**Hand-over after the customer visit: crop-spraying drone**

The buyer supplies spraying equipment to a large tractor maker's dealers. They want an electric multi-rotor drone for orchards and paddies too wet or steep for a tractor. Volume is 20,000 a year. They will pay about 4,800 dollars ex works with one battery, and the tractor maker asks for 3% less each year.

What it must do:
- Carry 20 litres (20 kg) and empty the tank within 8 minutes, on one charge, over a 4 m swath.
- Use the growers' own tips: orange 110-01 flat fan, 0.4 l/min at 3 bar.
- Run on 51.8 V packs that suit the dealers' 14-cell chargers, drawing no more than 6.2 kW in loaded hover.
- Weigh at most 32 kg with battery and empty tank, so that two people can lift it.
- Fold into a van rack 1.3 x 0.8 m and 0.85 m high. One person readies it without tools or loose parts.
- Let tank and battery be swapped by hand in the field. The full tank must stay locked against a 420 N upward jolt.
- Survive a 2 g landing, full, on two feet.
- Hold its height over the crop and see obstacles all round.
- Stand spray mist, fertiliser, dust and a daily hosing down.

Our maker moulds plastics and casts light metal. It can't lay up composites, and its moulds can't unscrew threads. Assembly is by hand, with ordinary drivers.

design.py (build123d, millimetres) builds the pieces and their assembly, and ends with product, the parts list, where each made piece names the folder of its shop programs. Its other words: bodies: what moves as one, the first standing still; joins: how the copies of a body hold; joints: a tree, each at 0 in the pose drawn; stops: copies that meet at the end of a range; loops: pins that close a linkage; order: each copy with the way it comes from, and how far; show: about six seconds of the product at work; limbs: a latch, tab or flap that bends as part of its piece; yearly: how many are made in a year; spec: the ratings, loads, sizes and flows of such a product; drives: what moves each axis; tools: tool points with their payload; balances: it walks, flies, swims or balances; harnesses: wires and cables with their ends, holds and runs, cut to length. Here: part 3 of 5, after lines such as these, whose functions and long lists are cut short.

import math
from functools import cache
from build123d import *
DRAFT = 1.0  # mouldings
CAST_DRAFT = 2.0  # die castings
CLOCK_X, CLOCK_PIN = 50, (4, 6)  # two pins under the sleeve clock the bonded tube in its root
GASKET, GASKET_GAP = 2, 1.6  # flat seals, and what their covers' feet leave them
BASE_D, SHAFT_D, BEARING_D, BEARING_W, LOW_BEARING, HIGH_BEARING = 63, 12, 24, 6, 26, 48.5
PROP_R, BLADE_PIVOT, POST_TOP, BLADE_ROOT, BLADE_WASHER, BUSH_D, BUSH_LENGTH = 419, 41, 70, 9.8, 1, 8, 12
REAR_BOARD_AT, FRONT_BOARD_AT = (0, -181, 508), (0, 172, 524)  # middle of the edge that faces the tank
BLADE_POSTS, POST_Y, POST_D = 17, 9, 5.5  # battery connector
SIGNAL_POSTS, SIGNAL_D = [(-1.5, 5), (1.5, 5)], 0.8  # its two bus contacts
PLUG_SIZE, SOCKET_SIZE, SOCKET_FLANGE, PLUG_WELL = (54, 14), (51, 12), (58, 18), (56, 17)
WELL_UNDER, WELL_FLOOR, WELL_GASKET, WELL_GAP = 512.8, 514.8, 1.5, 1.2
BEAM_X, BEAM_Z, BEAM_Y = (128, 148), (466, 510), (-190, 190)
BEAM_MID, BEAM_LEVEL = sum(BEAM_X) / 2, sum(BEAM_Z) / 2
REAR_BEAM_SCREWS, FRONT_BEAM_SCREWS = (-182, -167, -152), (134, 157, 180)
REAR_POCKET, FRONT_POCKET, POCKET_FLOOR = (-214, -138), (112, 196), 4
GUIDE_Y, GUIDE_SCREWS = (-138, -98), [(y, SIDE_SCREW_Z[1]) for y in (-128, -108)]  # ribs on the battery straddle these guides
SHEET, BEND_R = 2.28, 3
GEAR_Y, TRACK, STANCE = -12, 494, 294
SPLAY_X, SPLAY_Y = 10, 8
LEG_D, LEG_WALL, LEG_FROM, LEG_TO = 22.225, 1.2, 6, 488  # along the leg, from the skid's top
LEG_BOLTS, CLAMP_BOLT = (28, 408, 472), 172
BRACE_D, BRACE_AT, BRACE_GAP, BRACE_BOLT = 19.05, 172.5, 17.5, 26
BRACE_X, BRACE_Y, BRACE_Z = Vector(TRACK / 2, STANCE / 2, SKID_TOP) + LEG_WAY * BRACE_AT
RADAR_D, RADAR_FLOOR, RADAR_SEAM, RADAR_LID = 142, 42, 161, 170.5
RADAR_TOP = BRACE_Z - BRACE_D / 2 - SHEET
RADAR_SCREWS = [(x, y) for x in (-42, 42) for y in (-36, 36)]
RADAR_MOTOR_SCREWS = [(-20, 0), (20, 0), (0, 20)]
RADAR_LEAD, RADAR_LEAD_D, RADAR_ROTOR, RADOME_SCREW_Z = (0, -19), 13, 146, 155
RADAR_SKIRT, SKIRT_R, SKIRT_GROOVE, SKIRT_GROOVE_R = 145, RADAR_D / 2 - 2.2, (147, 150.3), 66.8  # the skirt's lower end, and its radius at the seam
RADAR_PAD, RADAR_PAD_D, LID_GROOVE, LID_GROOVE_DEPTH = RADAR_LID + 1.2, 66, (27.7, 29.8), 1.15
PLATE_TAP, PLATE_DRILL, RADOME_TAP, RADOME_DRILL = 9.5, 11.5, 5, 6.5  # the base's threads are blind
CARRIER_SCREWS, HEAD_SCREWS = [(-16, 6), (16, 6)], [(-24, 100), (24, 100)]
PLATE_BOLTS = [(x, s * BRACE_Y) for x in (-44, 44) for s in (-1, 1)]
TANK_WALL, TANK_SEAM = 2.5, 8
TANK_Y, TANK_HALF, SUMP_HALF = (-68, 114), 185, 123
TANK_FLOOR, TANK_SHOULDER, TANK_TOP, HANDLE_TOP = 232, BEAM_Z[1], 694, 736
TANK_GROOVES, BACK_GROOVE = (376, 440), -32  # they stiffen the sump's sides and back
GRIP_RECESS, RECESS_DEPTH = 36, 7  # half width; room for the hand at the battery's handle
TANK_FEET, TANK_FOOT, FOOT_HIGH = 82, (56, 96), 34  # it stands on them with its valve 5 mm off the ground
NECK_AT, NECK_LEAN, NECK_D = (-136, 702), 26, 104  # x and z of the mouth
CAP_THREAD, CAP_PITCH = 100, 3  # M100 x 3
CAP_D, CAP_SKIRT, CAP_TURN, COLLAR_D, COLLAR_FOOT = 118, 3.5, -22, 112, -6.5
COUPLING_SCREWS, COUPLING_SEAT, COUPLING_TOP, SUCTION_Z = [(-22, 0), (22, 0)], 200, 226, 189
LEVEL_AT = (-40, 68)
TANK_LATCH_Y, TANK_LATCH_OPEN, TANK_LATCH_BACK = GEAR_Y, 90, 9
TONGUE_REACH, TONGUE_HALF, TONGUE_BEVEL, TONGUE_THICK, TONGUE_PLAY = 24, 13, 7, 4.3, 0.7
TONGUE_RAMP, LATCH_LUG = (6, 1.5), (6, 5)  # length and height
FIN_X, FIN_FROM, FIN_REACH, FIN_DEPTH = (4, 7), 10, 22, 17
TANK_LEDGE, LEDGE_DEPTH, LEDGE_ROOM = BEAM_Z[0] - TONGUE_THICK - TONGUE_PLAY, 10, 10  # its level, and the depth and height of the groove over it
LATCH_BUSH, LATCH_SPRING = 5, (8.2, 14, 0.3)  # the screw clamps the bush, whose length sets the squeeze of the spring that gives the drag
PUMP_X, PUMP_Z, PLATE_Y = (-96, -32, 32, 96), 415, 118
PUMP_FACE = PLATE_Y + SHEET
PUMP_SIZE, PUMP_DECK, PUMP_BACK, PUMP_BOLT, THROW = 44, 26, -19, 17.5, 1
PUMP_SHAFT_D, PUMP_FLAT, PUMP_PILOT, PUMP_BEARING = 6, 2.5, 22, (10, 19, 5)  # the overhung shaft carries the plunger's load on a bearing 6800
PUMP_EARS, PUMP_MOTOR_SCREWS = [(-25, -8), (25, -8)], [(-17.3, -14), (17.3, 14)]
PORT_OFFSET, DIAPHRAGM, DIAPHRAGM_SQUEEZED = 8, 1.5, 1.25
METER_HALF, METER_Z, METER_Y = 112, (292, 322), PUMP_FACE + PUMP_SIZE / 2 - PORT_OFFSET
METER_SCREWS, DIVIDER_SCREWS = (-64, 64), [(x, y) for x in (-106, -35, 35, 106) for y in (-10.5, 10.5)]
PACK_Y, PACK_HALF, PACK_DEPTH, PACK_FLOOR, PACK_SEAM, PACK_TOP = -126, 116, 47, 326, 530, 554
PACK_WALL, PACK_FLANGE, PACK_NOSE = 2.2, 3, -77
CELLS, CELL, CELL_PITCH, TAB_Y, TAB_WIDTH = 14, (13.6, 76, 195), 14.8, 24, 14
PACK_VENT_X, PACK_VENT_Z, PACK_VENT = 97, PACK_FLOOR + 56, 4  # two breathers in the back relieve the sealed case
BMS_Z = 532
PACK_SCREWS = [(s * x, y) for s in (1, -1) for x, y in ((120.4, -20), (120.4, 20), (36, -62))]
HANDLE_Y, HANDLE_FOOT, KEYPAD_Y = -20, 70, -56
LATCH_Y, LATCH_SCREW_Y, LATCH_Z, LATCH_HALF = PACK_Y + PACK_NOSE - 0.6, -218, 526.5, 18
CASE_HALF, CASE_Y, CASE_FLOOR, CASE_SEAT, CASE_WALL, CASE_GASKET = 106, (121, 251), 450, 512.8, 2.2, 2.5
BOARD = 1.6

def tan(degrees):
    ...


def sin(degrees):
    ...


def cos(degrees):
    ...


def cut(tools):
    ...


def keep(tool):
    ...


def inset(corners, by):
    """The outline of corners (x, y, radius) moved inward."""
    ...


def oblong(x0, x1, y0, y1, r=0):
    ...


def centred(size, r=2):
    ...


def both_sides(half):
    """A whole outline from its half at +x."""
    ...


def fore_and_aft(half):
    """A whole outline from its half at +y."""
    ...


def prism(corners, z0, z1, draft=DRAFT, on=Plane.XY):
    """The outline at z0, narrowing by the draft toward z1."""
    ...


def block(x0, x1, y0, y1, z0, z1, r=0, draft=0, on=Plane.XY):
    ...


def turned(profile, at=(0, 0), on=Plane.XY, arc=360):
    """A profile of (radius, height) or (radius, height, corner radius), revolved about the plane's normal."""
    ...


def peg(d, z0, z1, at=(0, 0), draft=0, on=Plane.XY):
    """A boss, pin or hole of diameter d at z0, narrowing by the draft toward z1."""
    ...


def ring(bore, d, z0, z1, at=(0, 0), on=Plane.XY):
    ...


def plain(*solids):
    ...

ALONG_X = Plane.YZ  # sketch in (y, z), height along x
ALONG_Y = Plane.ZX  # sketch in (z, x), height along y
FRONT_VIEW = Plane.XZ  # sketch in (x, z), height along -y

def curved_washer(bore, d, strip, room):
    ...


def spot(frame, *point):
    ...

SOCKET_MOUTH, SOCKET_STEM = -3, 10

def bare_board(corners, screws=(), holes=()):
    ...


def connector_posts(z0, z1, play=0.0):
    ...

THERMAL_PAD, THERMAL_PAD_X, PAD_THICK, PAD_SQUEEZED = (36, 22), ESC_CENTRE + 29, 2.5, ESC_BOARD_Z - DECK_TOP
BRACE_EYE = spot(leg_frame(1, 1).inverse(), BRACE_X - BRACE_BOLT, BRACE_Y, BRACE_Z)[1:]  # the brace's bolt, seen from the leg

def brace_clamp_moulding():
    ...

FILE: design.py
def make_brace_clamp():
    with BuildPart() as clamp:
        add(brace_clamp_moulding())
        cut([peg(4.2, -20, 20, BRACE_EYE, on=ALONG_X), peg(5.1, -20, 20, (0, CLAMP_BOLT), on=ALONG_X)])
    return clamp.part


def make_brace():
    with BuildPart() as brace:
        add(ring(BRACE_D - 2 * LEG_WALL, BRACE_D, BRACE_GAP - BRACE_X, BRACE_X - BRACE_GAP, on=ALONG_X))
        cut([Rot(SPLAY_Y, 0, 0) * peg(4.2, -20, 20, (s * (BRACE_X - BRACE_BOLT), 0), on=FRONT_VIEW) for s in (1, -1)])
        cut([peg(4.2, -20, 20, (x, 0)) for x, _ in PLATE_BOLTS[::2]])
    return brace.part


# ---------------------------------------------------------------- radar

RADAR_PLATE = both_sides([(56, -BRACE_Y - 10, 6), (56, BRACE_Y + 10, 6)])
# place and diameter of the plate's holes
RADAR_PLATE_HOLES = [*[(at, 4.5) for at in RADAR_SCREWS + PLATE_BOLTS], *[((x, y + TANK_SEAM - GEAR_Y), 4.5) for x, y in COUPLING_SCREWS],
                     (RADAR_LEAD, 18), ((LEVEL_AT[0], LEVEL_AT[1] - GEAR_Y), 8.2), ((0, -84), 60), ((12, 84), 52)]


def make_radar_plate():
    with BuildPart() as plate:
        add(prism(RADAR_PLATE, 0, SHEET, 0))
        cut([peg(d, 0, SHEET, at) for at, d in RADAR_PLATE_HOLES])
    return plate.part


def radome_screw(k):
    return Plane((0, 0, RADOME_SCREW_Z), z_dir=(cos(90 * k), sin(90 * k), 0))


def skirt_radius(z):
    return SKIRT_R - (RADAR_SEAM - z) * tan(DRAFT)


def radar_base_casting():
    r, under, (inner, outer) = RADAR_D / 2, RADAR_LID - CASE_WALL, LID_GROOVE
    with BuildPart() as base:
        add(turned([(0, RADAR_LID), (r - 0.3, RADAR_LID, 3), (r, RADAR_SEAM), (SKIRT_R, RADAR_SEAM), (skirt_radius(RADAR_SKIRT), RADAR_SKIRT), (r - 5.7, RADAR_SKIRT), (r - 6.4, under, 1.5), (0, under)]))
        add(peg(RADAR_PAD_D, RADAR_LID, RADAR_PAD, draft=20))
        add([peg(9.4, RADAR_LID - 1, z, at, CAST_DRAFT) for at in RADAR_SCREWS for z in (RADAR_TOP, RADAR_TOP - PLATE_DRILL - 3)])
        add([Rot(0, 0, 90 * k) * block(SKIRT_R - RADOME_DRILL - 3, SKIRT_R - 2, -3.6, 3.6, under + 1, RADOME_SCREW_Z - 3.5, 1.5, CAST_DRAFT) for k in range(4)])
        add(block(r - 4, r, -10, 10, RADAR_SEAM, RADAR_SEAM + 2))  # pad for the gate
        cut([peg(3.1, RADAR_TOP, RADAR_TOP - 7, at, 1) for at in RADAR_SCREWS])  # leads for the drill
        cut([*(peg(3.4, under, RADAR_PAD, at, -3) for at in RADAR_MOTOR_SCREWS), peg(RADAR_LEAD_D, under, RADAR_PAD, RADAR_LEAD, -2)])
        cut(turned([(inner - 0.1, under), (outer + 0.1, under), (outer, under + LID_GROOVE_DEPTH), (inner, under + LID_GROOVE_DEPTH)]))
    return base.part


def make_radar_base():
    with BuildPart() as base:
        add(radar_base_casting())
        cut(ring(2 * SKIRT_GROOVE_R, RADAR_D, *SKIRT_GROOVE))
        cut([peg(d, RADAR_TOP - deep, RADAR_TOP, at) for at in RADAR_SCREWS for d, deep in ((4, PLATE_TAP), (3.3, PLATE_DRILL))])
        cut([peg(d, SKIRT_R - deep, RADAR_D / 2, on=radome_screw(k)) for k in range(4) for d, deep in ((3, RADOME_TAP), (2.5, RADOME_DRILL))])
    return base.part


def radome_moulding():
    r, taper = RADAR_D / 2, (RADAR_SEAM - RADAR_FLOOR) * tan(DRAFT)
    lead_in = [(r - 2 - 1.5 * tan(DRAFT), RADAR_SEAM - 1.5), (r - 1.5, RADAR_SEAM)]  # for the O-ring
    return plain(turned([(r, RADAR_SEAM), (r - taper, RADAR_FLOOR, 10), (0, RADAR_FLOOR), (0, RADAR_FLOOR + 2), (r - taper - 2, RADAR_FLOOR + 2, 8), *lead_in]))


def make_radome():
    with BuildPart() as cover:
        add(radome_moulding())
        cut([peg(3.4, 60, 75, on=radome_screw(k)) for k in range(4)])
    return cover.part


def make_radar_stator():
    top = RADAR_LID - CASE_WALL
    with BuildPart() as stator:
        add([peg(62, RADAR_ROTOR + 12, top), peg(15, RADAR_ROTOR + 4, top), peg(RADAR_LEAD_D - 0.2, top, RADAR_LID + 2, RADAR_LEAD)])
        cut([peg(3, top - 7, top, at) for at in RADAR_MOTOR_SCREWS])
    return stator.part


def make_radar_rotor():
    with BuildPart() as rotor:
        add(peg(62, RADAR_ROTOR, RADAR_ROTOR + 11.8))
        cut([peg(15.05, RADAR_ROTOR + 3.9, RADAR_ROTOR + 12), *(peg(3, RADAR_ROTOR, RADAR_ROTOR + 7, at) for at in CARRIER_SCREWS)])
    return rotor.part


CARRIER_BACK, CARRIER_TIP, CARRIER_FOOT, CARRIER_HALF = -10, 16, 90, 32


def make_antenna_carrier():
    back, top = CARRIER_BACK, RADAR_ROTOR
    section = [(CARRIER_TIP, top), (back, top, BEND_R + SHEET), (back, CARRIER_FOOT), (back + SHEET, CARRIER_FOOT), (back + SHEET, top - SHEET, BEND_R), (CARRIER_TIP, top - SHEET)]
    with BuildPart() as carrier:
        add(prism(section, -CARRIER_HALF, CARRIER_HALF, 0, ALONG_X))
        cut([*(peg(3.4, top - 5, top, at) for at in CARRIER_SCREWS), *(peg(3.4, 0, 15, at, on=FRONT_VIEW) for at in HEAD_SCREWS)])
    return carrier.part


def make_radar_head():
    back = CARRIER_BACK + SHEET
    with BuildPart() as head:
        add(block(-55, 55, 56, 136, -back, -back - 14, 6, on=FRONT_VIEW))
        add([block(x - 2, x + 2, 66, 126, -back - 14, -back - 14.4, on=FRONT_VIEW) for x in range(-42, 43, 12)])  # antenna rows
        add([block(-40, 40, -18, 18, 51, 56, 4), *(block(-34, 34, y - 2, y + 2, 50.6, 51) for y in (-10, 0, 10))])  # and those that look down, for the height
        cut([peg(3, -back, -back - 7, at, on=FRONT_VIEW) for at in HEAD_SCREWS])
    return head.part


# ---------------------------------------------------------------- tank

NECK = Pos(NECK_AT[0], TANK_SEAM, NECK_AT[1]) * Rot(0, -NECK_LEAN, 0)  # the tank's own frame: z out of its mouth
OUTLET = Pos(0, TANK_SEAM, 0)
OUTLET_HOLE = 22
# The groove for a latch's tongue runs along the mould's pull; its floor is level, and its roof slopes so that no liquid stays on it
GROOVE_BACK, GROOVE_ROOF = SUMP_HALF - 1 - LEDGE_DEPTH, TANK_LEDGE + LEDGE_ROOM
LATCH_GROOVE = [(GROOVE_BACK, TANK_LEDGE, 2), (GROOVE_BACK + 20, TANK_LEDGE, 0), (GROOVE_BACK + 20, GROOVE_ROOF + 20 * tan(30), 0), (GROOVE_BACK, GROOVE_ROOF, 4)]


def rounded_hull(views, radius):
    with BuildPart() as hull:
        add(views[0])
        for view in views[1:]:
            keep(view)
        fillet(hull.edges(), radius)
    return hull.part


def creases(body):
    """The edges at which two faces meet at an angle."""
    sides = {}
    for face in body.faces():
        for edge in face.edges():
            sides.setdefault(edge, []).append(face)
    return [edge for edge, pair in sides.items() if pair[1:] and pair[0].normal_at(edge @ 0.5).dot(pair[1].normal_at(edge @ 0.5)) < 0.999]


def tank_body(wall=0.0):
    """The outside of the tank, or with a wall the room in it."""
    (back, front), r = TANK_Y, 8 - wall
    plan = lambda half, z0, z1: prism(inset(both_sides(half), wall), z0, z1, 0)
    elevation = lambda corners, y0, y1: prism(inset(corners, wall), -y0, -y1, 0, FRONT_VIEW)
    top = rounded_hull([
        plan([(GRIP_RECESS - 16, back + 2 + RECESS_DEPTH), (GRIP_RECESS, back + 2), (166, back + 2), (TANK_HALF, back + 22), (TANK_HALF, 66), (100, front)], TANK_SHOULDER + wall, TANK_TOP - wall),
        elevation([(-230, 400), (230, 400), (230, 620), (110, 725), (-60, 725), (-230, 635)], -200, 200),
        prism(inset([(-110, 400), (160, 400), (160, 626), (8, 738), (-110, 650)], wall), -250, 250, 0, ALONG_X)], r)
    with BuildPart() as sump:
        add(rounded_hull([plan([(106, back + 5), (SUMP_HALF - 1, back + 21), (SUMP_HALF - 1, 82), (92, front - 3)], TANK_FLOOR + wall, TANK_SHOULDER + 40 - wall)], r))
        cut([peg(16 + 2 * wall, -200, 200, (s * (SUMP_HALF + 3.5), z), on=FRONT_VIEW) for s in (1, -1) for z in TANK_GROOVES])
        cut(peg(16 + 2 * wall, TANK_FLOOR - 10, TANK_TOP, (BACK_GROOVE, back)))
        cut([prism(inset([(s * x, z, radius) for x, z, radius in LATCH_GROOVE], -wall), -200, 200, 0, FRONT_VIEW) for s in (1, -1)])
        fillet(creases(sump.part), 4 - wall)
    with BuildPart() as handle:
        add(elevation([(-120, 660, 9), (174, 660, 9), (116, HANDLE_TOP, 12), (-46, HANDLE_TOP, 12), (-120, 701, 9)], TANK_SEAM - 16 + wall, TANK_SEAM + 16 - wall))
        cut(prism(inset(oblong(-44, 82, TANK_TOP - 12, TANK_TOP + 19, 9), -wall), -50, 50, 0, FRONT_VIEW))
        fillet(handle.edges().filter_by(Axis.Y, reverse=True), r)
    with BuildPart() as body:
        add([top, sump.part, handle.part, NECK * peg(NECK_D - 2 * wall, -70, 0)])
        fillet([edge for edge in creases(body.part) if spot(NECK.inverse(), *(edge @ 0.5))[2] < -1], 2 + wall)
    return body.part


def blown_tank():
    with BuildPart() as tank:
        add(tank_body())
        cut(tank_body(TANK_WALL))
    return tank.part


def make_tank():
    with BuildPart() as tank:
        add(NECK.inverse() * blown_tank())
        cut(NECK.inverse() * OUTLET * peg(OUTLET_HOLE, TANK_FLOOR - 1, TANK_FLOOR + 5))
    return tank.part


def make_tank_foot():
    """A cup, welded by its rim under the tank's flat floor, so that no liquid stays in it."""
    with BuildPart() as foot:
        add(prism(centred(TANK_FOOT, 16), 0, -FOOT_HIGH, 12))
        fillet(foot.edges().group_by(Axis.Z)[0], 6)
        with BuildPart(mode=Mode.SUBTRACT) as room:
            add(prism(inset(centred(TANK_FOOT, 16), TANK_WALL), 0, TANK_WALL - FOOT_HIGH, 12))
            fillet(room.edges().group_by(Axis.Z)[0], 6 - TANK_WALL)
    return foot.part


NECK_RING, NECK_PILOT = 17.5, 8  # the pilot centres the ring in the neck for the weld


def neck_ring_moulding():
    r, bore, neck = CAP_THREAD / 2, CAP_THREAD / 2 - 4.2, NECK_D / 2
    pilot = neck - TANK_WALL - 0.4
    collar = [(neck + 1, 0), (neck + 1.2, COLLAR_FOOT), (COLLAR_D / 2 - 0.15, COLLAR_FOOT), (COLLAR_D / 2, 0), (COLLAR_D / 2 - 0.05, 2.5)]  # it hides the weld's bead
    return plain(turned([(bore + 0.3, -NECK_PILOT), (pilot - 0.1, -NECK_PILOT), (pilot, 0), *collar, (r + 0.16, 2.5), (r, NECK_RING), (bore, NECK_RING)]))


def make_neck_ring():
    with BuildPart() as neck:
        add(neck_ring_moulding())
        cut(ring(CAP_THREAD, 110, 2.5, NECK_RING))
    return neck.part


CAP_FROM, CAP_ROOF, CAP_TOP = 8.5, NECK_RING + 3.2, NECK_RING + 6.2


def cap_moulding():
    """A smooth skirt stands round the threaded ring; four ramps on the rim give the hand its grip."""
    minor, r, skirt = CAP_THREAD / 2 - 0.541 * CAP_PITCH, CAP_THREAD / 2 + 2.4, CAP_D / 2
    ramp = prism([(-24, CAP_TOP - 1), (-2, CAP_TOP + 7.5, 3), (3, CAP_TOP + 7.5, 3), (24, CAP_TOP - 1)], 0, skirt, 0, ALONG_X)
    with BuildPart() as cap:
        add(turned([(minor + 0.07, CAP_FROM), (r, CAP_FROM), (r + 0.2, CAP_ROOF), (skirt - 2.7, CAP_ROOF), (skirt - 2.2, CAP_SKIRT), (skirt, CAP_SKIRT), (skirt - 0.6, CAP_TOP, 1.5),
                    (0, CAP_TOP), (0, CAP_ROOF), (minor - 0.07, CAP_ROOF)]))
        with PolarLocations(0, 4):
            add(ramp & turned([(skirt - 6.6, CAP_TOP - 2), (skirt - 2.2, CAP_TOP - 2), (skirt - 2.7, CAP_TOP + 9), (skirt - 5.7, CAP_TOP + 9)]))
        cut(peg(6, CAP_ROOF, CAP_TOP))
    return cap.part


def make_tank_cap():
    with BuildPart() as cap:
        add(cap_moulding())
        cut(peg(CAP_THREAD, 0, NECK_RING + 0.2))
    return cap.part


CAP_GASKET = (84, CAP_THREAD - 3, 4)  # bore, outside and thickness


def make_cap_gasket():
    return plain(ring(*CAP_GASKET[:2], 0, CAP_GASKET[2]))


def make_cap_vent():
    return plain(turned([(1, -6), (2.9, -6), (3.15, -3), (3.15, 0), (7, 0), (7, 3, 1.5), (1, 3)]))


# The spigot's O-ring seals in the coupling's bore, squeezed by a fifth, with the tank 3 mm high or low
SPIGOT_END, SEAL_GROOVE, SEAL_ROOT = 205, (216, 219.4), 20.1
OUTLET_THREAD, OUTLET_PITCH, OUTLET_THREAD_END = 16, 1.5, SPIGOT_END + 10


def spigot_moulding():
    minor = OUTLET_THREAD / 2 - 0.541 * OUTLET_PITCH
    return plain(turned([(minor - 0.05, SPIGOT_END), (10.4, SPIGOT_END), (11.55, SPIGOT_END + 2), (11.8, TANK_FLOOR - 3), (19, TANK_FLOOR - 3), (19.05, TANK_FLOOR), (minor + 0.22, TANK_FLOOR)]))


def make_outlet_spigot():
    with BuildPart() as spigot:
        add(spigot_moulding())
        cut([ring(SEAL_ROOT, 30, *SEAL_GROOVE), peg(OUTLET_THREAD, SPIGOT_END, OUTLET_THREAD_END)])
    return spigot.part


def make_outlet_valve():
    r, collar, top = OUTLET_THREAD / 2, SPIGOT_END - 2, OUTLET_THREAD_END - 2.4
    return plain(turned([(5, collar), (r, collar), (r, top), (6.9, top), (6.9, TANK_FLOOR - 8), (5, TANK_FLOOR - 8)]), Pos(0, 0, collar) * nut(10, 18, 2))


def make_strainer():
    with BuildPart() as strainer:
        add(turned([(5.4, TANK_FLOOR - 8), (6.9, TANK_FLOOR - 8), (6.9, TANK_FLOOR + 50, 2), (0, TANK_FLOOR + 50), (0, TANK_FLOOR + 48), (5.4, TANK_FLOOR + 48)]))
        with PolarLocations(0, 12):
            cut(block(4.5, 8, -0.7, 0.7, TANK_FLOOR + 3, TANK_FLOOR + 45))
    return strainer.part


SUCTION_TAIL = 36


def coupling_slide():
    bore = peg(8.6, SUCTION_TAIL, 6, (SUCTION_Z, 0), 0.6, ALONG_Y)
    return plain(bore, prism(oblong(RADAR_TOP + SHEET, SUCTION_Z + 7.5, -7, 7), 11, 70, 0, ALONG_Y))


def make_tank_coupling():
    foot = RADAR_TOP + SHEET
    with BuildPart() as coupling:
        add(block(-29, 29, -16, 16, foot, foot + 3, 8, DRAFT))
        add(peg(30.4, foot + 3, COUPLING_TOP, draft=0.6))
        add(peg(12.8, 10, SUCTION_TAIL, (SUCTION_Z, 0), 0.6, ALONG_Y))
        cut(turned([(0, foot + 3), (10.9, foot + 3), (11.1, COUPLING_SEAT), (11.88, COUPLING_SEAT), (12.1, COUPLING_TOP - 3.5), (13.5, COUPLING_TOP), (0, COUPLING_TOP)]))
        add(peg(4, foot + 2, SPIGOT_END + 8, draft=0.6))  # lifts the tank's valve
        cut([peg(8.6, SUCTION_TAIL, 6, (SUCTION_Z, 0), 0.6, ALONG_Y), *(peg(4.5, foot, foot + 3, at) for at in COUPLING_SCREWS)])
    return coupling.part


TANK_PAD, SIDE_PAD, BACK_PAD = (40, 16), 5, 10  # size and thicknesses of the pads that centre the tank


def make_side_pad():
    return plain(prism(centred(TANK_PAD, 3), 0, SIDE_PAD, 0))


def make_back_pad():
    return plain(prism(centred(TANK_PAD, 3), 0, BACK_PAD, 0))


def make_tank_latch():
    """Shut, hanging from z = 0: the tongue points to -x and the finger's fin to -y. The lug meets the beam's inner face at both ends of the turn"""
    face, (ramp, rise), (lug, high) = BEAM_MID - BEAM_X[0], TONGUE_RAMP, LATCH_LUG
    tongue = fore_and_aft([(TONGUE_BEVEL - TONGUE_REACH, TONGUE_HALF, 2), (-TONGUE_REACH, TONGUE_HALF - TONGUE_BEVEL, 4)])
    plan = [*tongue, (-face / 2, -TONGUE_HALF, 4), (0, -FIN_REACH, 3), (TANK_LATCH_BACK, -FIN_REACH, 3), (TANK_LATCH_BACK, TONGUE_HALF, TANK_LATCH_BACK)]
    lead_in = [(TONGUE_HALF - ramp, -TONGUE_THICK), (TONGUE_HALF, rise - TONGUE_THICK), (TONGUE_HALF, -TONGUE_THICK)]  # it draws down a tank that stands high
    with BuildPart() as latch:
        add(prism(plan, 0, -TONGUE_THICK))
        cut(prism(lead_in, -face, -TONGUE_REACH, 0, ALONG_X))
        add(block(*FIN_X, 0.5 - FIN_REACH, -FIN_FROM, -TONGUE_THICK, -FIN_DEPTH, 1.2, DRAFT))
        add(block(-face - lug, -face, face, TONGUE_HALF, 0, high, 0.5, 0.55))
        cut(peg(BUSH_D + 0.4, 0, -TONGUE_THICK, draft=0.6))
    return latch.part


def make_latch_bush():
    return plain(ring(5.2, BUSH_D, -LATCH_BUSH, 0))


def make_latch_spring():
    return curved_washer(*LATCH_SPRING, LATCH_BUSH - TONGUE_THICK)


def make_level_sensor():
    foot = RADAR_TOP + SHEET
    return plain(turned([(0, foot - 9), (4, foot - 9), (4, foot), (9, foot), (9, TANK_FLOOR - 14), (12, TANK_FLOOR - 12), (12, TANK_FLOOR - 3), (0, TANK_FLOOR - 3)]))


# ---------------------------------------------------------------- pumps and meter

PLATE_TOP, PLATE_FOOT, PLATE_TIP = BEAM_Z[0] - POCKET_FLOOR, METER_Z[0] + 2, FRONT_BEAM_SCREWS[1] + 9
PLATE_EAR = (BEAM_MID - 13, BEAM_MID + 13)
PLATE_WINDOWS = [oblong(x0, x1, 330, 382, 8) for x0, x1 in ((-104, -8), (8, 104))]
PLATE_HOLES = [*[((x + dx, PUMP_Z - dy), 3.4) for x in PUMP_X for dx, dy in PUMP_EARS], *[((x, sum(METER_Z) / 2), 4.5) for x in METER_SCREWS]]


def pump_plate_outline(top):
    return both_sides([(112, PLATE_FOOT, 8), (PLATE_EAR[1], 425, 8), (PLATE_EAR[1], top), (PLATE_EAR[0], top), (PLATE_EAR[0], 440, 5)])


def make_pump_plate():
    top, under = PLATE_TOP, PLATE_TOP - SHEET
    section = [(PLATE_TIP, top), (PLATE_Y, top, BEND_R + SHEET), (PLATE_Y, 200), (PUMP_FACE, 200), (PUMP_FACE, under, BEND_R), (PLATE_TIP, under)]
    with BuildPart() as plate:
        add(prism(section, -200, 200, 0, ALONG_X))
        keep(prism(pump_plate_outline(top + 1), -100, -200, 0, FRONT_VIEW))
        cut([*(prism(window, -100, -130, 0, FRONT_VIEW) for window in PLATE_WINDOWS), *(peg(d, -100, -130, at, on=FRONT_VIEW) for at, d in PLATE_HOLES)])
        cut([peg(5.5, under - 1, top, (s * BEAM_MID, y)) for s in (1, -1) for y in FRONT_BEAM_SCREWS[:2]])
    return plate.part


HEAD = Plane((0, PUMP_DECK, PUMP_SIZE / 2), x_dir=(1, 0, 0), z_dir=(0, 1, 0))  # on the pump's deck, z along the plunger
HEAD_BOLTS = [(sx * PUMP_BOLT, sy * PUMP_BOLT) for sx in (1, -1) for sy in (1, -1)]
PISTON_D, TAIL_D = 26, 3.8
SPIGOT_D, CLAMP_DISC, HEAD_FEET = 6, 15, 4.6  # the plunger's spigot and the head's feet stop their screws with the diaphragm squeezed by a sixth


def pump_slide():
    return plain(block(-30, 30, -30, PUMP_SIZE / 2, 0, 40, on=HEAD), peg(PISTON_D + 0.4, 0, -6, draft=0.55, on=HEAD), *(peg(1.8, 0, -8.5, at, 0.55, HEAD) for at in HEAD_BOLTS))


def pump_body_moulding():
    half = PUMP_BOLT + 2.4
    with BuildPart() as body:
        add([block(-half, half, PUMP_BACK, PUMP_DECK + 2, 0, PUMP_SIZE, 2, 0.55), block(-22.4, 22.4, PUMP_DECK - 3.6, PUMP_DECK + 3, 0, PUMP_SIZE, draft=0.55)])
        cut(block(-30, 30, -30, 30, 0, 10, on=HEAD))
        add(block(-29.5, 29.5, PUMP_EARS[0][1] - 5, PUMP_EARS[0][1] + 5, 0, 3, 3, DRAFT))
        cut(block(4.4 - half, half - 4.4, PUMP_BACK + 3, PUMP_DECK - 3.9, 0, PUMP_SIZE - 3, 1.5, 0.55))
        cut([pump_slide(), peg(PUMP_PILOT + 0.2, PUMP_SIZE - 3, PUMP_SIZE), *(peg(3.4, 0, 3, at) for at in PUMP_EARS)])
        cut([peg(1.8, PUMP_SIZE, PUMP_SIZE - 8.5, at, 0.55) for at in PUMP_MOTOR_SCREWS])
    return body.part


def make_pump_body():
    with BuildPart() as body:
        add(pump_body_moulding())
        cut(peg(TAIL_D + 0.2, -30, -50, on=HEAD))
    return body.part


def plunger_slide():
    """Forms the face that clamps the diaphragm, free of any parting line, and the screw's pilot."""
    return plain(peg(PISTON_D + 6, -1.6, 40, on=HEAD), peg(3, 0, -9, on=HEAD))


def make_pump_plunger():
    mid, r, race = PUMP_SIZE / 2, PISTON_D / 2, PUMP_BEARING[1] / 2
    wide, high = race + THROW + 0.3, race + 0.1  # half the yoke's slot
    with BuildPart() as plunger:
        add(turned([(0, -48.3), (TAIL_D / 2, -48), (TAIL_D / 2, -11), (3.4, -10), (3.4, -3), (r, -2.7), (r, -1.6), (CLAMP_DISC / 2, 0), (SPIGOT_D / 2, 0),
                    (SPIGOT_D / 2 - 0.05, DIAPHRAGM_SQUEEZED), (0, DIAPHRAGM_SQUEEZED)], on=HEAD))
        for end in (mid + 2.2, mid - 2.2):
            add(prism(both_sides([(wide + 2, -high - 3.4, 2), (wide + 2, high + 3.4, 2), (5, high + 6), (5, PUMP_DECK - 2.5)]), mid, end))
        cut([block(-wide, wide, -high, high, mid - 3, mid + 3, 1), peg(2.4, DIAPHRAGM_SQUEEZED, -8.5, draft=0.55, on=HEAD)])
    return plunger.part


def make_diaphragm_washer():
    return plain(ring(3.2, CLAMP_DISC, 0, 1))


ECCENTRIC_SEAT, ECCENTRIC_COLLAR = PUMP_BEARING[0] - 0.03, 12.2  # the seat goes into its bearing with retaining compound
ECCENTRIC = [(d / 2, PUMP_SIZE / 2 + z) for d, z in ((ECCENTRIC_SEAT, -2.5), (ECCENTRIC_SEAT, 2.5), (ECCENTRIC_COLLAR, 2.5), (ECCENTRIC_COLLAR, 10))]
SET_SCREW_Z, SET_SCREW_LENGTH = PUMP_SIZE / 2 + 6.5, 4


def make_eccentric():
    with BuildPart() as eccentric:
        add(turned([(0, ECCENTRIC[0][1]), *ECCENTRIC, (0, ECCENTRIC[-1][1])]))
        cut([peg(PUMP_SHAFT_D, 0, PUMP_SIZE, (-THROW, 0)), peg(3, 0, ECCENTRIC_COLLAR, (0, SET_SCREW_Z), on=ALONG_X)])
    return eccentric.part


DIAPHRAGM_PLAN = centred((PUMP_SIZE + 0.4, PUMP_SIZE), 3)


def make_diaphragm():
    """Its rim is clamped under the head; its middle follows the plunger through the stroke."""
    with BuildPart() as diaphragm:
        add(prism(DIAPHRAGM_PLAN, 0, DIAPHRAGM, 0))
        cut([peg(SPIGOT_D, 0, DIAPHRAGM), *(peg(HEAD_FEET + 0.2, 0, DIAPHRAGM, at) for at in HEAD_BOLTS)])
    return diaphragm.part

HEAD_FLANGE, HEAD_ROOF, PORT_TOP, PORT_THREAD, VALVE_FOOT, VALVE_TAIL = 4, 4.9, 17, 10, 5, 31
PORTS = [(0, PORT_OFFSET), (0, -PORT_OFFSET)]  # inlet, outlet


def pump_head_moulding():
    with BuildPart() as head:
        add([prism(centred((PUMP_SIZE, PUMP_SIZE - 0.4), 3), 0, HEAD_FLANGE), peg(35, 0, HEAD_ROOF + 3, draft=3), *(peg(15.6, 0, PORT_TOP, at, DRAFT) for at in PORTS)])
        add([peg(HEAD_FEET, 0, -DIAPHRAGM_SQUEEZED, at, DRAFT) for at in HEAD_BOLTS])
        cut(peg(28, 0, HEAD_ROOF, draft=10))
        cut([*(peg(8.45, PORT_TOP, HEAD_ROOF, at, 0.55) for at in PORTS), *(peg(2.4, -DIAPHRAGM_SQUEEZED, HEAD_FLANGE, at, -DRAFT) for at in HEAD_BOLTS)])
    return head.part


def make_pump_head():
    with BuildPart() as head:
        add(pump_head_moulding())
        cut([peg(PORT_THREAD, HEAD_ROOF, PORT_TOP, at) for at in PORTS])
    return head.part


def check_valve(tail):
    return plain(ring(4, PORT_THREAD, VALVE_FOOT, PORT_TOP), Pos(0, 0, PORT_TOP) * nut(4, 13, 2), ring(4, tail, PORT_TOP, VALVE_TAIL))


def make_inlet_valve():
    return check_valve(6.4)


def make_delivery_valve():
    return check_valve(12.6)


PUMP_MOTOR_END = PUMP_SIZE + 32


def make_pump_motor():
    bore, pilot = PUMP_SHAFT_D / 2 + 0.02, PUMP_PILOT / 2
    with BuildPart() as motor:
        add(turned([(bore, PUMP_SIZE - 2), (pilot, PUMP_SIZE - 2), (pilot, PUMP_SIZE), (18, PUMP_SIZE), (18, PUMP_MOTOR_END, 3), (0, PUMP_MOTOR_END), (0, PUMP_SIZE + 20), (bore, PUMP_SIZE + 20)]))
        with BuildSketch(Plane.XY.offset(PUMP_SIZE)):
            SlotCenterPoint((0, 0), PUMP_MOTOR_SCREWS[1], 8)
            Circle(12, mode=Mode.SUBTRACT)
            with Locations(*PUMP_MOTOR_SCREWS):
                Circle(1.25, mode=Mode.SUBTRACT)
        extrude(amount=2)
    return motor.part


def make_pump_shaft():
    with BuildPart() as shaft:
        add(peg(PUMP_SHAFT_D - 0.02, ECCENTRIC[0][1], PUMP_SIZE + 19.9))
        cut(block(PUMP_FLAT, PUMP_SHAFT_D, -3, 3, 0, ECCENTRIC[-1][1] + 2))
    return shaft.part


METER_TAIL = 12
LINK_HOSE = (9.525, 1.6, PUMP_Z - PUMP_DECK - DIAPHRAGM_SQUEEZED - PORT_TOP - 2 - METER_Z[1])  # outside, wall, length


def make_link_hose():
    d, wall, length = LINK_HOSE
    return plain(ring(d - 2 * wall, d, 0, length))


def ear_clip(d):
    return plain(ring(d - 0.2, d + 1, -3, 3), block(-2, 2, d / 2 + 0.1, d / 2 + 2.5, -3, 3))


def make_hose_clamp():
    return ear_clip(LINK_HOSE[0])


SUCTION_D, CUFF_LENGTH = 16, 15


def make_suction_hose_end():
    return plain(ring(12.2, SUCTION_D, -CUFF_LENGTH, -0.5))


def make_suction_clamp():
    return ear_clip(SUCTION_D)


def make_flow_meter():
    (low, high), half = METER_Z, METER_Y - PUMP_FACE
    with BuildPart() as meter:
        add([block(-METER_HALF, METER_HALF, -half, half, low, high, 3), *(peg(6.4, high, high + METER_TAIL, (x, 0)) for x in PUMP_X)])
        cut([peg(4, low, high + METER_TAIL, (x, 0)) for x in PUMP_X])
        cut([peg(4.4, -20, 20, (x, (low + high) / 2), on=FRONT_VIEW) for x in METER_SCREWS])
        cut([peg(3, low, low + 8, at) for at in DIVIDER_SCREWS])
    return meter.part


DIVIDER_FACE, DIVIDER_TAIL = METER_Z[0] - 0.8, 32
DIVIDER_FLANGE_PLAN, DIVIDER_TROUGH = oblong(-METER_HALF, METER_HALF, -15.3, 15.3, 3), oblong(-101, 101, -4.8, 4.8, 4)


def make_flow_divider():
    with BuildPart() as divider:
        add(prism(inset(DIVIDER_TROUGH, -2.4), 0, -13))
        fillet(divider.edges().group_by(Axis.Z)[0], 0.5)
        add([prism(DIVIDER_FLANGE_PLAN, 0, -3.5), peg(12.8, -12, -DIVIDER_TAIL, draft=0.6)])
        with BuildPart(mode=Mode.SUBTRACT) as trough:
            add(prism(DIVIDER_TROUGH, 0, -10.6))
            fillet(trough.edges().group_by(Axis.Z)[0], 1.2)
        cut([peg(8.6, -9, -DIVIDER_TAIL, draft=0.6), *(peg(3.6, 0, -3.5, at, -DRAFT) for at in DIVIDER_SCREWS)])  # ISO 273 coarse
    return divider.part


def make_divider_gasket():
    with BuildPart() as gasket:
        add(prism(DIVIDER_FLANGE_PLAN, 0, 1, 0))
        cut([prism(DIVIDER_TROUGH, 0, 1, 0), *(peg(3.2, 0, 1, at) for at in DIVIDER_SCREWS)])
    return gasket.part


# ---------------------------------------------------------------- battery

PACK = Pos(0, PACK_Y, 0)
PLUG_Y = REAR_BOARD_AT[1] - POST_Y - PACK_Y
CASE_PLAN = both_sides([(PACK_HALF - 13, -PACK_DEPTH, 6), (PACK_HALF, 13 - PACK_DEPTH, 6), (PACK_HALF, PACK_DEPTH - 13, 6), (PACK_HALF - 13, PACK_DEPTH, 6)])
HEAD_HALF, HEAD_DEPTH, HEAD_CORNER = PACK_HALF + 10, PACK_DEPTH + 1.5, 21
HEAD_PLAN = both_sides([(38, PACK_NOSE, 5), (54, -HEAD_DEPTH, 5), (HEAD_HALF - HEAD_CORNER, -HEAD_DEPTH, 4), (HEAD_HALF, HEAD_CORNER - HEAD_DEPTH, 4),
                        (HEAD_HALF, HEAD_DEPTH - HEAD_CORNER, 4), (HEAD_HALF - HEAD_CORNER, HEAD_DEPTH, 4)])
CELL_X = [(k - (CELLS - 1) / 2) * CELL_PITCH for k in range(CELLS)]
CELL_FOOT, CELL_PAD, STACK_END = PACK_FLOOR + PACK_WALL + 3, (204, 76), CELL_X[-1] + CELL[0] / 2
# size and thickness of the foam between the cells and round their stack; the case squeezes it, and it leaves the pouches room to swell
CELL_LEAF, END_PAD, FLANK_PAD, FOAM_GIVE = ((72, 190), 1.5), ((62, 190), 12), ((188, 190), 8), 1.6
BMS_OUTLINE = both_sides([(29, -72, 2), (29, -44, 2), (102, -44, 2), (115, -31, 2), (115, -6, 1), (122, -6, 1), (122, 6, 1), (115, 6, 1), (115, 31, 2), (102, 44, 2)])
BMS_SCREWS, PLUG_BOLTS = [(-118, 0), (118, 0)], [(-24, -53), (24, -53)]
SWITCH_X, SWITCH_TOP = (-70, -54), BMS_Z + BOARD + 2.3  # the two rows of transistors, whose heat goes through a pad into the lid
LID_FOOT, RAIL_LENGTH = PACK_SEAM + GASKET_GAP, 64


def vent_slide():
    """The two pins that form the breathers' holes, on their bar."""
    pins = [peg(PACK_VENT, PACK_DEPTH - 6, PACK_DEPTH + 10, (s * PACK_VENT_X, PACK_VENT_Z), -0.6, FRONT_VIEW) for s in (1, -1)]
    return plain(block(-PACK_VENT_X - 8, PACK_VENT_X + 8, PACK_VENT_Z - 8, PACK_VENT_Z + 8, PACK_DEPTH + 10, PACK_DEPTH + 100, on=FRONT_VIEW), *pins)


def make_case_vent():
    r = PACK_VENT / 2 + 0.2
    return plain(turned([(0.5, -PACK_WALL), (r - 0.3, -PACK_WALL), (r, -1.5), (r, 0), (3.5, 0), (3.5, 1.2, 0.8), (0.5, 1.2)]))


def make_battery_case():
    under = PACK_SEAM - PACK_FLANGE
    with BuildPart() as case:
        add(prism(CASE_PLAN, PACK_SEAM, PACK_FLOOR, 0.6))
        fillet(case.edges().group_by(Axis.Z)[0], 1)
        add([prism(HEAD_PLAN, PACK_SEAM, under), *(peg(6.6, PACK_SEAM, z, at, DRAFT) for at in BMS_SCREWS for z in (BMS_Z,))])
        for edge, out in zip(GUIDE_Y, (-1, 1)):  # they find the guides 50 mm before the plug finds its socket
            y = edge - PACK_Y + out * 0.2
            add([block(*sorted((s * (PACK_HALF - 3), s * (PACK_HALF + 6))), *sorted((y, y + out * 2.8)), under, under - RAIL_LENGTH, draft=0.55) for s in (1, -1)])
        with BuildPart(mode=Mode.SUBTRACT) as room:
            add(prism(inset(CASE_PLAN, PACK_WALL), PACK_SEAM, PACK_FLOOR + PACK_WALL, 0.6))
            fillet(room.edges().group_by(Axis.Z)[0], 1.2)
        cut(vent_slide())
        cut(block(-PLUG_SIZE[0] / 2 - 0.2, PLUG_SIZE[0] / 2 + 0.2, PLUG_Y - 7.2, PLUG_Y + 7.2, under, PACK_SEAM))
        cut([*(peg(d, under, PACK_SEAM, at) for d, places in ((4, PACK_SCREWS), (3.2, PLUG_BOLTS)) for at in places), *(peg(2.3, under, BMS_Z, at, -0.55) for at in BMS_SCREWS)])
        cut([turned([(0, under), (3.4, under), (1.6, under + 1.8), (0, under + 1.8)], at) for at in PLUG_BOLTS])
    return case.part


KEYPAD, KEYPAD_SOCKET = (72, 18), (55, -10.5)
LID_WALL, LID_TAP, LID_DRILL = 1.8, 7, 9


def lid_casting():
    roof = PACK_TOP - LID_WALL
    with BuildPart() as lid:
        add(prism(HEAD_PLAN, LID_FOOT, PACK_TOP, 1.5))
        chamfer(lid.edges().group_by(Axis.Z)[-1], 1.2)
        add([block(s * 50 - 38, s * 50 + 38, y - 1.2, y + 1.2, PACK_TOP, PACK_TOP + 2, draft=8) for s in (1, -1) for y in (6, 18, 30)])
        add(block(-LATCH_HALF - 1, LATCH_HALF + 1, PACK_NOSE + 0.6, PACK_NOSE + 5, PACK_TOP - 1.5, PACK_TOP, draft=CAST_DRAFT))  # square edge for the latch
        cut(prism(inset(HEAD_PLAN, LID_WALL), LID_FOOT, roof, CAST_DRAFT))
        add([*(peg(7, LID_FOOT, roof + 0.5, at, -1.5) for at in PACK_SCREWS), *(peg(5.6, LID_FOOT, PACK_SEAM, at, 3) for at in PACK_SCREWS)])
        add([block(*sorted((x, math.copysign(HEAD_HALF - 1.6, x))), y - 2.9, y + 2.9, LID_FOOT, roof + 0.5, draft=-1.5) for x, y in PACK_SCREWS if abs(x) > PACK_HALF])
        add([block(x - 2.8, x + 2.8, -11, 11, SWITCH_TOP + PAD_SQUEEZED, roof + 0.5, 1, -CAST_DRAFT) for x in SWITCH_X])
        cut([peg(8, roof, PACK_TOP, (0, KEYPAD_Y), 3), *(peg(4.6, roof, PACK_TOP, (s * HANDLE_FOOT, HANDLE_Y), 3) for s in (1, -1))])
    return lid.part


def make_battery_lid():
    with BuildPart() as lid:
        add(lid_casting())
        cut([peg(d, PACK_SEAM, PACK_SEAM + deep, at) for at in PACK_SCREWS for d, deep in ((3, LID_TAP), (2.5, LID_DRILL))])
    return lid.part


LID_GASKET = inset(HEAD_PLAN, 2.6)


def make_lid_gasket():
    with BuildPart() as gasket:
        add(prism(HEAD_PLAN, 0, GASKET, 0))
        cut(prism(LID_GASKET, 0, GASKET, 0))
    return gasket.part


HANDLE_STRAP = 4


def handle_moulding():
    end, t = HANDLE_FOOT + 9, HANDLE_STRAP
    arch = both_sides([(36, 32, 36), (58, 0, 8), (end, 0), (end, t), (60.1, t, 4), (38.1, 32 + t, 40)])
    with BuildPart() as handle:
        add([prism(arch, 0, side * 9, 0.6, FRONT_VIEW) for side in (1, -1)])
    return handle.part


def make_battery_handle():
    with BuildPart() as handle:
        add(handle_moulding())
        cut([peg(4.4, -1, 6, (s * HANDLE_FOOT, 0)) for s in (1, -1)])
    return handle.part


def make_keypad():
    with BuildPart() as keypad:
        add(prism(centred(KEYPAD, 3), 0, 1, 0))
        add([peg(11, 1, 2, (-24, 0)), *(block(x, x + 8, -2, 2, 1, 1.4) for x in (-10, 1, 12, 23))])  # button and charge lamps
    return keypad.part


HEAD_BUMPER, FOOT_BUMPER, BUMPER, SCUFF_STRIP = (24, 20), (14, 24), 3, ((40, 6), 1)


def make_head_bumper():
    return plain(prism(centred(HEAD_BUMPER, 3), 0, BUMPER, 0))


def make_foot_bumper():
    return plain(prism(centred(FOOT_BUMPER, 3), 0, BUMPER, 0))


def sheet_pad(size, thick):
    return plain(prism(centred(size), 0, thick, 0))


def make_scuff_strip():
    return sheet_pad(*SCUFF_STRIP)


def make_cell():
    thick, wide, high = CELL
    with BuildPart() as cell:
        add(block(-thick / 2, thick / 2, -wide / 2, wide / 2, CELL_FOOT, CELL_FOOT + high, 2))
        add([block(-0.4, 0.4, s * TAB_Y - TAB_WIDTH / 2, s * TAB_Y + TAB_WIDTH / 2, CELL_FOOT + high, BMS_Z + 3) for s in (1, -1)])
    return cell.part


def make_cell_pad():
    return sheet_pad(CELL_PAD, 3)


def make_cell_leaf():
    return sheet_pad(*CELL_LEAF)


def make_end_pad():
    return sheet_pad(*END_PAD)


def make_flank_pad():
    return sheet_pad(*FLANK_PAD)


def make_battery_board():
    slots = [block(x - 0.5, x + 0.5, s * TAB_Y - TAB_WIDTH / 2 - 0.6, s * TAB_Y + TAB_WIDTH / 2 + 0.6, 0, BOARD, 0.45) for x in CELL_X for s in (1, -1)]
    return bare_board(BMS_OUTLINE, BMS_SCREWS + PLUG_BOLTS, slots + [Pos(0, PLUG_Y) * post for post in connector_posts(0, BOARD, 0.2)])


MATING_Z = 515


def contact_blades(gap=0.0):
    """Two for power and two shorter ones for the bus, with pointed tips."""
    blade = lambda x, half, thick, high: prism(both_sides([(thick, MATING_Z), (thick, MATING_Z + high - 3 + gap), (0.3, MATING_Z + high + gap)]), x - half, x + half, 0, ALONG_X)
    return [*(blade(s * BLADE_POSTS, 7, 1.5, 11) for s in (1, -1)), *(blade(2 * x, 1.5, 0.6, 8) for x, _ in SIGNAL_POSTS)]


def make_battery_plug():
    with BuildPart() as plug:
        add(prism(centred(PLUG_SIZE), MATING_Z + 0.5, BMS_Z, 0))
        chamfer(plug.edges().group_by(Axis.Z)[0], 1.5)
        add([block(-29, 29, -9, 15, PACK_SEAM, BMS_Z, 2), *connector_posts(BMS_Z, BMS_Z + 3)])
        cut([*contact_blades(1), *(peg(3.2, PACK_SEAM, BMS_Z, (x, y - PLUG_Y)) for x, y in PLUG_BOLTS)])
    return plug.part


def make_battery_socket():
    board, seat = REAR_BOARD_AT[2], WELL_UNDER - WELL_GAP
    return plain(prism(centred(SOCKET_SIZE), seat, MATING_Z, 0), prism(centred(SOCKET_FLANGE), board + 2.6, seat, 0), *contact_blades(),
                 *(peg(9, board, seat, (s * BLADE_POSTS, 0)) for s in (1, -1)), *connector_posts(board - 3, seat))


def make_socket_gasket():
    with BuildPart() as gasket:
        add(prism(centred(SOCKET_FLANGE), 0, WELL_GASKET, 0))
        cut(prism(centred(SOCKET_SIZE), 0, WELL_GASKET, 0))
    return gasket.part


LATCH_HIGH, LATCH_FOOT, LATCH_LEAF, LATCH_HOOK = PACK_TOP + 0.6 - LATCH_Z, 3.6, 1.7, 3


def latch_moulding():
    """Drawn in y and z from the root of its leaf; the hook reaches over the battery's lid."""
    back, top = LATCH_SCREW_Y - LATCH_Y - 5, LATCH_HIGH
    hook = [(0, 0), (0, top), (LATCH_HOOK, top), (LATCH_HOOK, top + 1), (-LATCH_LEAF, top + 7), (-LATCH_LEAF, LATCH_FOOT, 1.5), (back, LATCH_FOOT), (back, 0)]
    with BuildPart() as latch:
        add([prism(hook, 0, side * LATCH_HALF, 0.55, ALONG_X) for side in (1, -1)])
    return latch.part


def make_battery_latch():
    with BuildPart() as latch:
        add(latch_moulding())
        cut([peg(3.2, -1, 4, (x, LATCH_SCREW_Y - LATCH_Y)) for x in (-6, 6)])
    return latch.part


# ---------------------------------------------------------------- standard parts

# head diameter and height, and the key, by thread
SCREW_HEADS = {"ISO4762": {3: (5.5, 3, 2.5), 4: (7, 4, 3), 5: (8.5, 5, 4)}, "ISO7380": {3: (5.7, 1.65, 2), 4: (7.6, 2.2, 2.5), 5: (9.5, 2.75, 3)},
               "ISO10642": {3: (6.72, 1.86, 2), 5: (11.2, 3.1, 3)}, "TAPPING": {2.2: (4.2, 1.8, 1.5), 2.9: (5.5, 2.4, 2), 3.5: (6.6, 2.9, 2.5), 4.2: (8, 3.5, 3)}}
NUTS = {"ISO10511 M3": (3, 5.5, 4), "ISO10511 M4": (4, 7, 5), "ISO10511 M5": (5, 8, 6.2), "ISO4035 M8": (8, 13, 4)}  # thread, across flats, height


def screw(kind, d, length):
    head, high, key = SCREW_HEADS[kind][d]
    r = head / 2
    crown = {"ISO4762": [(d / 2, 0), (r, 0), (r, high)], "ISO10642": [(d / 2, -high), (r, 0)]}.get(kind, [(d / 2, 0), (r, 0), (r, 0.3 * high), (0.6 * r, high)])
    tip = [(0, -length), (0.1 * d, -length), (d / 2, 0.8 * d - length)] if kind == "TAPPING" else [(0, -length), (d / 2, -length)]
    with BuildPart() as piece:
        add(turned([*tip, *crown, (0, crown[-1][1])]))
        with BuildSketch(Plane.XY.offset(crown[-1][1])):
            RegularPolygon(key / 2, 6, major_radius=False)
        extrude(amount=-0.55 * high, mode=Mode.SUBTRACT)
    return piece.part


def nut(d, flats, high):
    with BuildPart() as piece:
        with BuildSketch():
            RegularPolygon(flats / 2, 6, major_radius=False)
            Circle(d / 2, mode=Mode.SUBTRACT)
        extrude(amount=high)
    return piece.part


def standard(name):
    size = PIECES[name]["bought"]
    if size in NUTS:
        return nut(*NUTS[size])
    kind, thread = size.split()
    numbers = map(float, thread.lstrip("M").split("x"))
    return o_ring(*numbers) if kind == "ORING" else screw(kind, *numbers)


def make_motor_bearing_inner():
    return plain(ring(SHAFT_D, 15.8, 0, BEARING_W))


def make_motor_bearing_outer():
    return plain(ring(15.9, BEARING_D, 0, BEARING_W))


def make_pump_bearing():
    bore, d, wide = PUMP_BEARING
    return plain(ring(bore, d, 0, wide))


def make_set_screw():
    return plain(peg(3, 0, -SET_SCREW_LENGTH))


def make_post_insert():
    return plain(ring(3, 4, -5, 0))


def make_collar_insert():
    return plain(ring(5, 6, -8, 0))


def make_clock_pin():
    with BuildPart() as pin:
        add(peg(CLOCK_PIN[0], 0, CLOCK_PIN[1]))
        chamfer(pin.edges().filter_by(GeomType.CIRCLE), 0.4)
    return pin.part


def o_ring(bore, cord):
    with BuildPart() as seal:
        Torus((bore + cord) / 2, cord / 2)
    return seal.part


# ---------------------------------------------------------------- pieces

BLACK, CHARCOAL, ORANGE, PALE = "#17181b plastic", "#24262c plastic", "#e8501e plastic", "#c4c6c8 plastic"
BLACK_METAL, RUBBER = "#1c1d22 paint", "black rubber"
PIECES = {}


def made(material, finish, *names, **more):
    PIECES.update({name: {"folder": name.lower().replace(" ", "_"), "material": material, "finish": finish, **more} for name in names})


def bought(name, what, material, finish, grams, **more):
    PIECES[name] = {"bought": what, "material": material, "finish": finish, "grams": grams, **more}


COARSE = {3: 0.5, 4: 0.7, 5: 0.8, 6: 1.0, 8: 1.25, 10: 1.5}


def threads(name, d, places, z0, z1, male=False, pitch=None, on=Plane.XY):
    PIECES[name].setdefault("threads", []).extend(
        {"male": male, "d": d, "pitch": pitch or COARSE[d], "from": spot(on.location, *at, z0), "to": spot(on.location, *at, z1)} for at in places)


made("aluminium A380", BLACK_METAL, "Motor base", "Motor bell", "Motor seat", "Controller cover", "Radar base", "Tube clamp", "Drop clamp", "Centre root")
made("aluminium A380", "#c4c6c8 paint", "Battery lid")
made("aluminium A380", "#d8481c paint", "Arm root")
made("aluminium 6061-T6", BLACK_METAL, "Hub bar", "Front tube", "Left rear tube", "Right rear tube", "Short tube", "Drop tube", "Leg", "Skid", "Brace", "Right beam", "Left beam")
made("aluminium 6061-T6", "aluminium", "Bearing spacer", "Shaft spacer")
made("aluminium 5052-H32", BLACK_METAL, "Cross beam", "Pump plate", "Radar plate", "Antenna carrier")
made("stainless steel 303", "stainless steel", "Motor shaft")
made("stainless steel 304", "blackened steel", "Hinge pin")
made("mild steel S235", BLACK_METAL, "Rotor ring")
made("brass C360", "brass", "Eccentric")
made("PA6-GF30", "#666c7c plastic", "Blade CCW", "Blade CW")
made("PA6-GF30", CHARCOAL, "Rear upper shell", "Rear lower shell", "Front upper shell", "Front lower shell", "Lock sleeve")
made("PA6-GF30", BLACK, "Spray bar", "Leg shoe A", "Leg shoe B", "Leg bracket A", "Leg bracket B", "Brace clamp", "Hose fitting", "Tank latch")
made("PA6-GF30", BLACK, "Right high clip", "Left high clip", "Right low clip", "Left low clip")
made("PA6", BLACK, "Motor guard", "Battery guide", "Battery handle")
made("PC", "#eef0f2 plastic", "Lamp lens")
made("ASA", BLACK, "Nose case", "Antenna cap", "Radome")
made("PC-ABS V0", PALE, "Battery case")
made("HDPE", "#cfe4f2 plastic", "Tank", "Outlet spigot")
made("HDPE", CHARCOAL, "Neck ring")
made("HDPE", "#3c3e42 plastic", "Tank foot")
made("PP", BLACK, "Tank cap")
made("PP-GF30", BLACK, "Tank coupling", "Pump body", "Pump head", "Flow divider")
made("acetal (POM)", BLACK, "Pump plunger", "Battery latch")
made("rubber EPDM", RUBBER, "Foot", "Case gasket", "Cap gasket", "Divider gasket", "Head bumper", "Foot bumper", "Cable bung", "Side pad", "Back pad")
made("rubber EPDM", RUBBER, "Controller seal", "Port grommet", "Lid gasket", "Socket gasket", "Scuff strip", "Rear grommet", "Front grommet", "Centre grommet")
made("rubber FKM", RUBBER, "Diaphragm")
made("foam", "dark grey foam", "Cell pad", "Cell leaf", "End pad", "Flank pad")
made("rubber EPDM", RUBBER, "Rear gasket", "Front gasket")  # 30 Shore A
made("FR4", "green", "Speed controller", "Lamp board", "Rear power board", "Front power board", "Flight board", "Spray board", "Battery board")

LIFT_MOTOR = "frameless brushless motor 100 x 15, 36 slots and 42 poles, 75 rpm/V, 58.8 V, 2.4 kW peak"
bought("Stator", LIFT_MOTOR, "electrical steel", "copper", 390)
bought("Magnet ring", LIFT_MOTOR, "NdFeB", "nickel", 75)
PIECES["Motor bearing inner"], PIECES["Motor bearing outer"] = {"bought": "BEARING 6901"}, {"bought": "BEARING 6901"}
PIECES["Pump bearing"], PIECES["Set screw"], PIECES["Clock pin"] = {"bought": "BEARING 6800"}, {"bought": "ISO4026 M3x4"}, {"bought": "ISO2338 4x6", "material": "stainless steel"}
PIECES["Post insert"], PIECES["Collar insert"] = {"bought": "INSERT M3x5"}, {"bought": "INSERT M5x8"}
PIECES["Coupling seal"] = {"bought": "ORING 19.5x2.5", "material": "rubber FKM"}
PIECES["Radome seal"] = {"bought": "ORING 133x2.5", "material": "rubber EPDM"}
PIECES["Radar motor seal"] = {"bought": "ORING 56x1.5", "material": "rubber EPDM"}
PIECES["Sleeve ring"] = {"bought": "ORING 38x3", "material": "rubber EPDM"}
PIECES["Drag ring"] = {"bought": "ORING 15.5x1.5", "material": "rubber EPDM"}
bought("Retainer washer", "large washer DIN 9021 5.3 x 15", "stainless steel", "stainless steel", 1.5)
bought("Preload washer", "curved bearing preload washer 19 x 23.6 x 0.25, 30 N at 1.5", "spring steel", "blackened steel", 0.3, flexible=True)
bought("Diaphragm washer", "large washer 3.2 x 15 x 1", "stainless steel 316", "stainless steel", 1.3)
bought("Blade bush", "steel spacer 5.2 x 8 x 12", "stainless steel", "stainless steel", 2.7)
bought("Latch bush", "steel spacer 5.2 x 8 x 5", "stainless steel", "stainless steel", 1.1)
bought("Latch spring", "curved spring washer 8.2 x 14 x 0.3, 1.2 free, 20 N at 0.7", "stainless spring steel 301", "stainless steel", 0.25, flexible=True)
bought("Blade washer", "PTFE thrust washer 8.2 x 24 x 1", "PTFE", "white plastic", 0.9)
bought("Hinge bush", "oiled bronze flanged bush 12 x 15 x 8, flange 18 x 1.5", "sintered bronze", "brass", 4.3)
bought("Thermal pad", "soft silicone thermal pad 36 x 22 x 2.5, 6 W/mK, insulating", "silicone", "grey rubber", 5)
bought("Aerial", "dipole aerial 2.4 and 5.8 GHz, M8 stem with SMA socket", "TPE", BLACK, 16)
bought("Radio module", "control and video link module 2.4 and 5.8 GHz, 12 V 3 W, UART, two U.FL sockets", "aluminium", "aluminium", 14)
bought("Satellite antenna", "helical GNSS RTK antenna, L1 and L2, with I2C compass in its tip", "PC", PALE, 27)
bought("Camera", "FPV camera 98 degrees, IP67, 5 V 1 W, M16 stem", "aluminium", BLACK_METAL, 14)
bought("Headlamp", "LED headlamp 12 V 3 W, IP67, M16 stem", "aluminium", "#d8dce0 plastic", 20)
bought("Eye nut", "panel nut M16 x 1", "aluminium", "aluminium", 2.5)
bought("Tube bush", "open push-in bush for 38 mm tube", "rubber EPDM", RUBBER, 1.3)
bought("Leg plug", "push-in plug for 22 mm tube", "rubber EPDM", RUBBER, 2)
# each supply has a socket of its own kind, so that no plug goes into a wrong one
SOCKET_PINS = {"Pump socket": 4, "Level socket": 3, "Meter socket": 5, "Radar socket": 6}
for name, pins in SOCKET_PINS.items():
    bought(name, f"panel socket M8, {pins} pins, {'60 V 3 A' if pins < 5 else '30 V 1.5 A'}, IP67, with its seal and leads", "brass", "nickel", 4)
    threads(name, 8, [(0, 0)], 0, SOCKET_STEM, True)
bought("Hose clip", "self-adhesive clip for 8 mm hose", "PA6", BLACK, 0.9)
bought("Board damper", "silicone gel mount M3, 7.4 x 8, 0.15 N/mm", "silicone", "grey rubber", 1.2)  # the flight board floats at 17 Hz; the rotors run at 31 to 55
NOZZLE = "flat-fan nozzle 110-01 with body and quarter-turn cap"
bought("Nozzle body", NOZZLE, "PP", BLACK, 7)
bought("Nozzle tip", NOZZLE, "acetal (POM)", ORANGE, 1.5)
bought("Nozzle cap", NOZZLE, "PP", ORANGE, 7)
bought("Nozzle elbow", "push-in elbow M10 x 1 for 6 mm hose", "PP", BLACK, 4)
bought("Spray valve", "twin solenoid valve, normally shut, 12 V 2 x 2.4 W, IP67, push-in 8 mm to 2 x 6 mm", "PP", BLACK, 62)  # held open, it lets a dry pump prime
RADAR_MOTOR = "flat brushless motor 62 x 22, 12 V, with bearings, driver, encoder and contactless power and data link"
bought("Radar stator", RADAR_MOTOR, "aluminium", BLACK_METAL, 105)
bought("Radar rotor", RADAR_MOTOR, "aluminium", BLACK_METAL, 75)
bought("Radar head", "24 GHz radar module 110 x 80 with obstacle and height arrays, 12 V 9 W", "aluminium", "#3c6e46 plastic", 190)
bought("Cap vent", "push-in breather valve 6 mm", "rubber FKM", RUBBER, 1)
bought("Case vent", "push-in membrane breather 4 mm, IP67", "rubber EPDM", RUBBER, 0.1)
TANK_VALVE = "self-closing valve M16 x 1.5 with sealing collar and 50 mesh strainer"
bought("Outlet valve", TANK_VALVE, "PP", PALE, 4)
bought("Strainer", TANK_VALVE, "PP", PALE, 4)
bought("Level sensor", "capacitive level sensor 5 V, M8 stem with 3-pin socket", "PP", BLACK, 22)
PUMP_MOTOR = "sealed brushless motor 36 x 32 with driver and 6 mm shaft in two ball bearings, 58.8 V 25 W"
bought("Pump motor", PUMP_MOTOR, "aluminium", BLACK_METAL, 135)
bought("Pump shaft", PUMP_MOTOR, "stainless steel", "stainless steel", 10)
bought("Inlet valve", "check valve with relief back to the inlet at 4.5 bar, from a 6.4 mm barb to M10 with sealing collar, FKM", "PP", PALE, 3)
bought("Delivery valve", "check valve, from M10 with sealing collar to push-in 8 mm, FKM", "PP", BLACK, 3)
bought("Link hose", "PVC hose 6.4 x 9.5", "PVC", "#d8d4c4 plastic", 2.5, flexible=True, tube=LINK_HOSE[0])
bought("Hose clamp", "ear clip 9.5", "stainless steel", "stainless steel", 1, flexible=True)
bought("Suction hose end", "EPDM hose 12 x 16", "rubber EPDM", RUBBER, 1.5)
bought("Suction clamp", "ear clip 16", "stainless steel", "stainless steel", 1.6, flexible=True)
bought("Flow meter", "four-channel electromagnetic flow meter, 5 V 1.5 W, CAN", "PP", BLACK, 330)
bought("Cell", "lithium polymer pouch cell 3.7 V 18 Ah", "aluminium", "aluminium", 405)
bought("Battery plug", "blade connector 80 V 200 A, 300 A for a minute, with two signal contacts, battery half with sealing flange", "PA6", BLACK, 41)
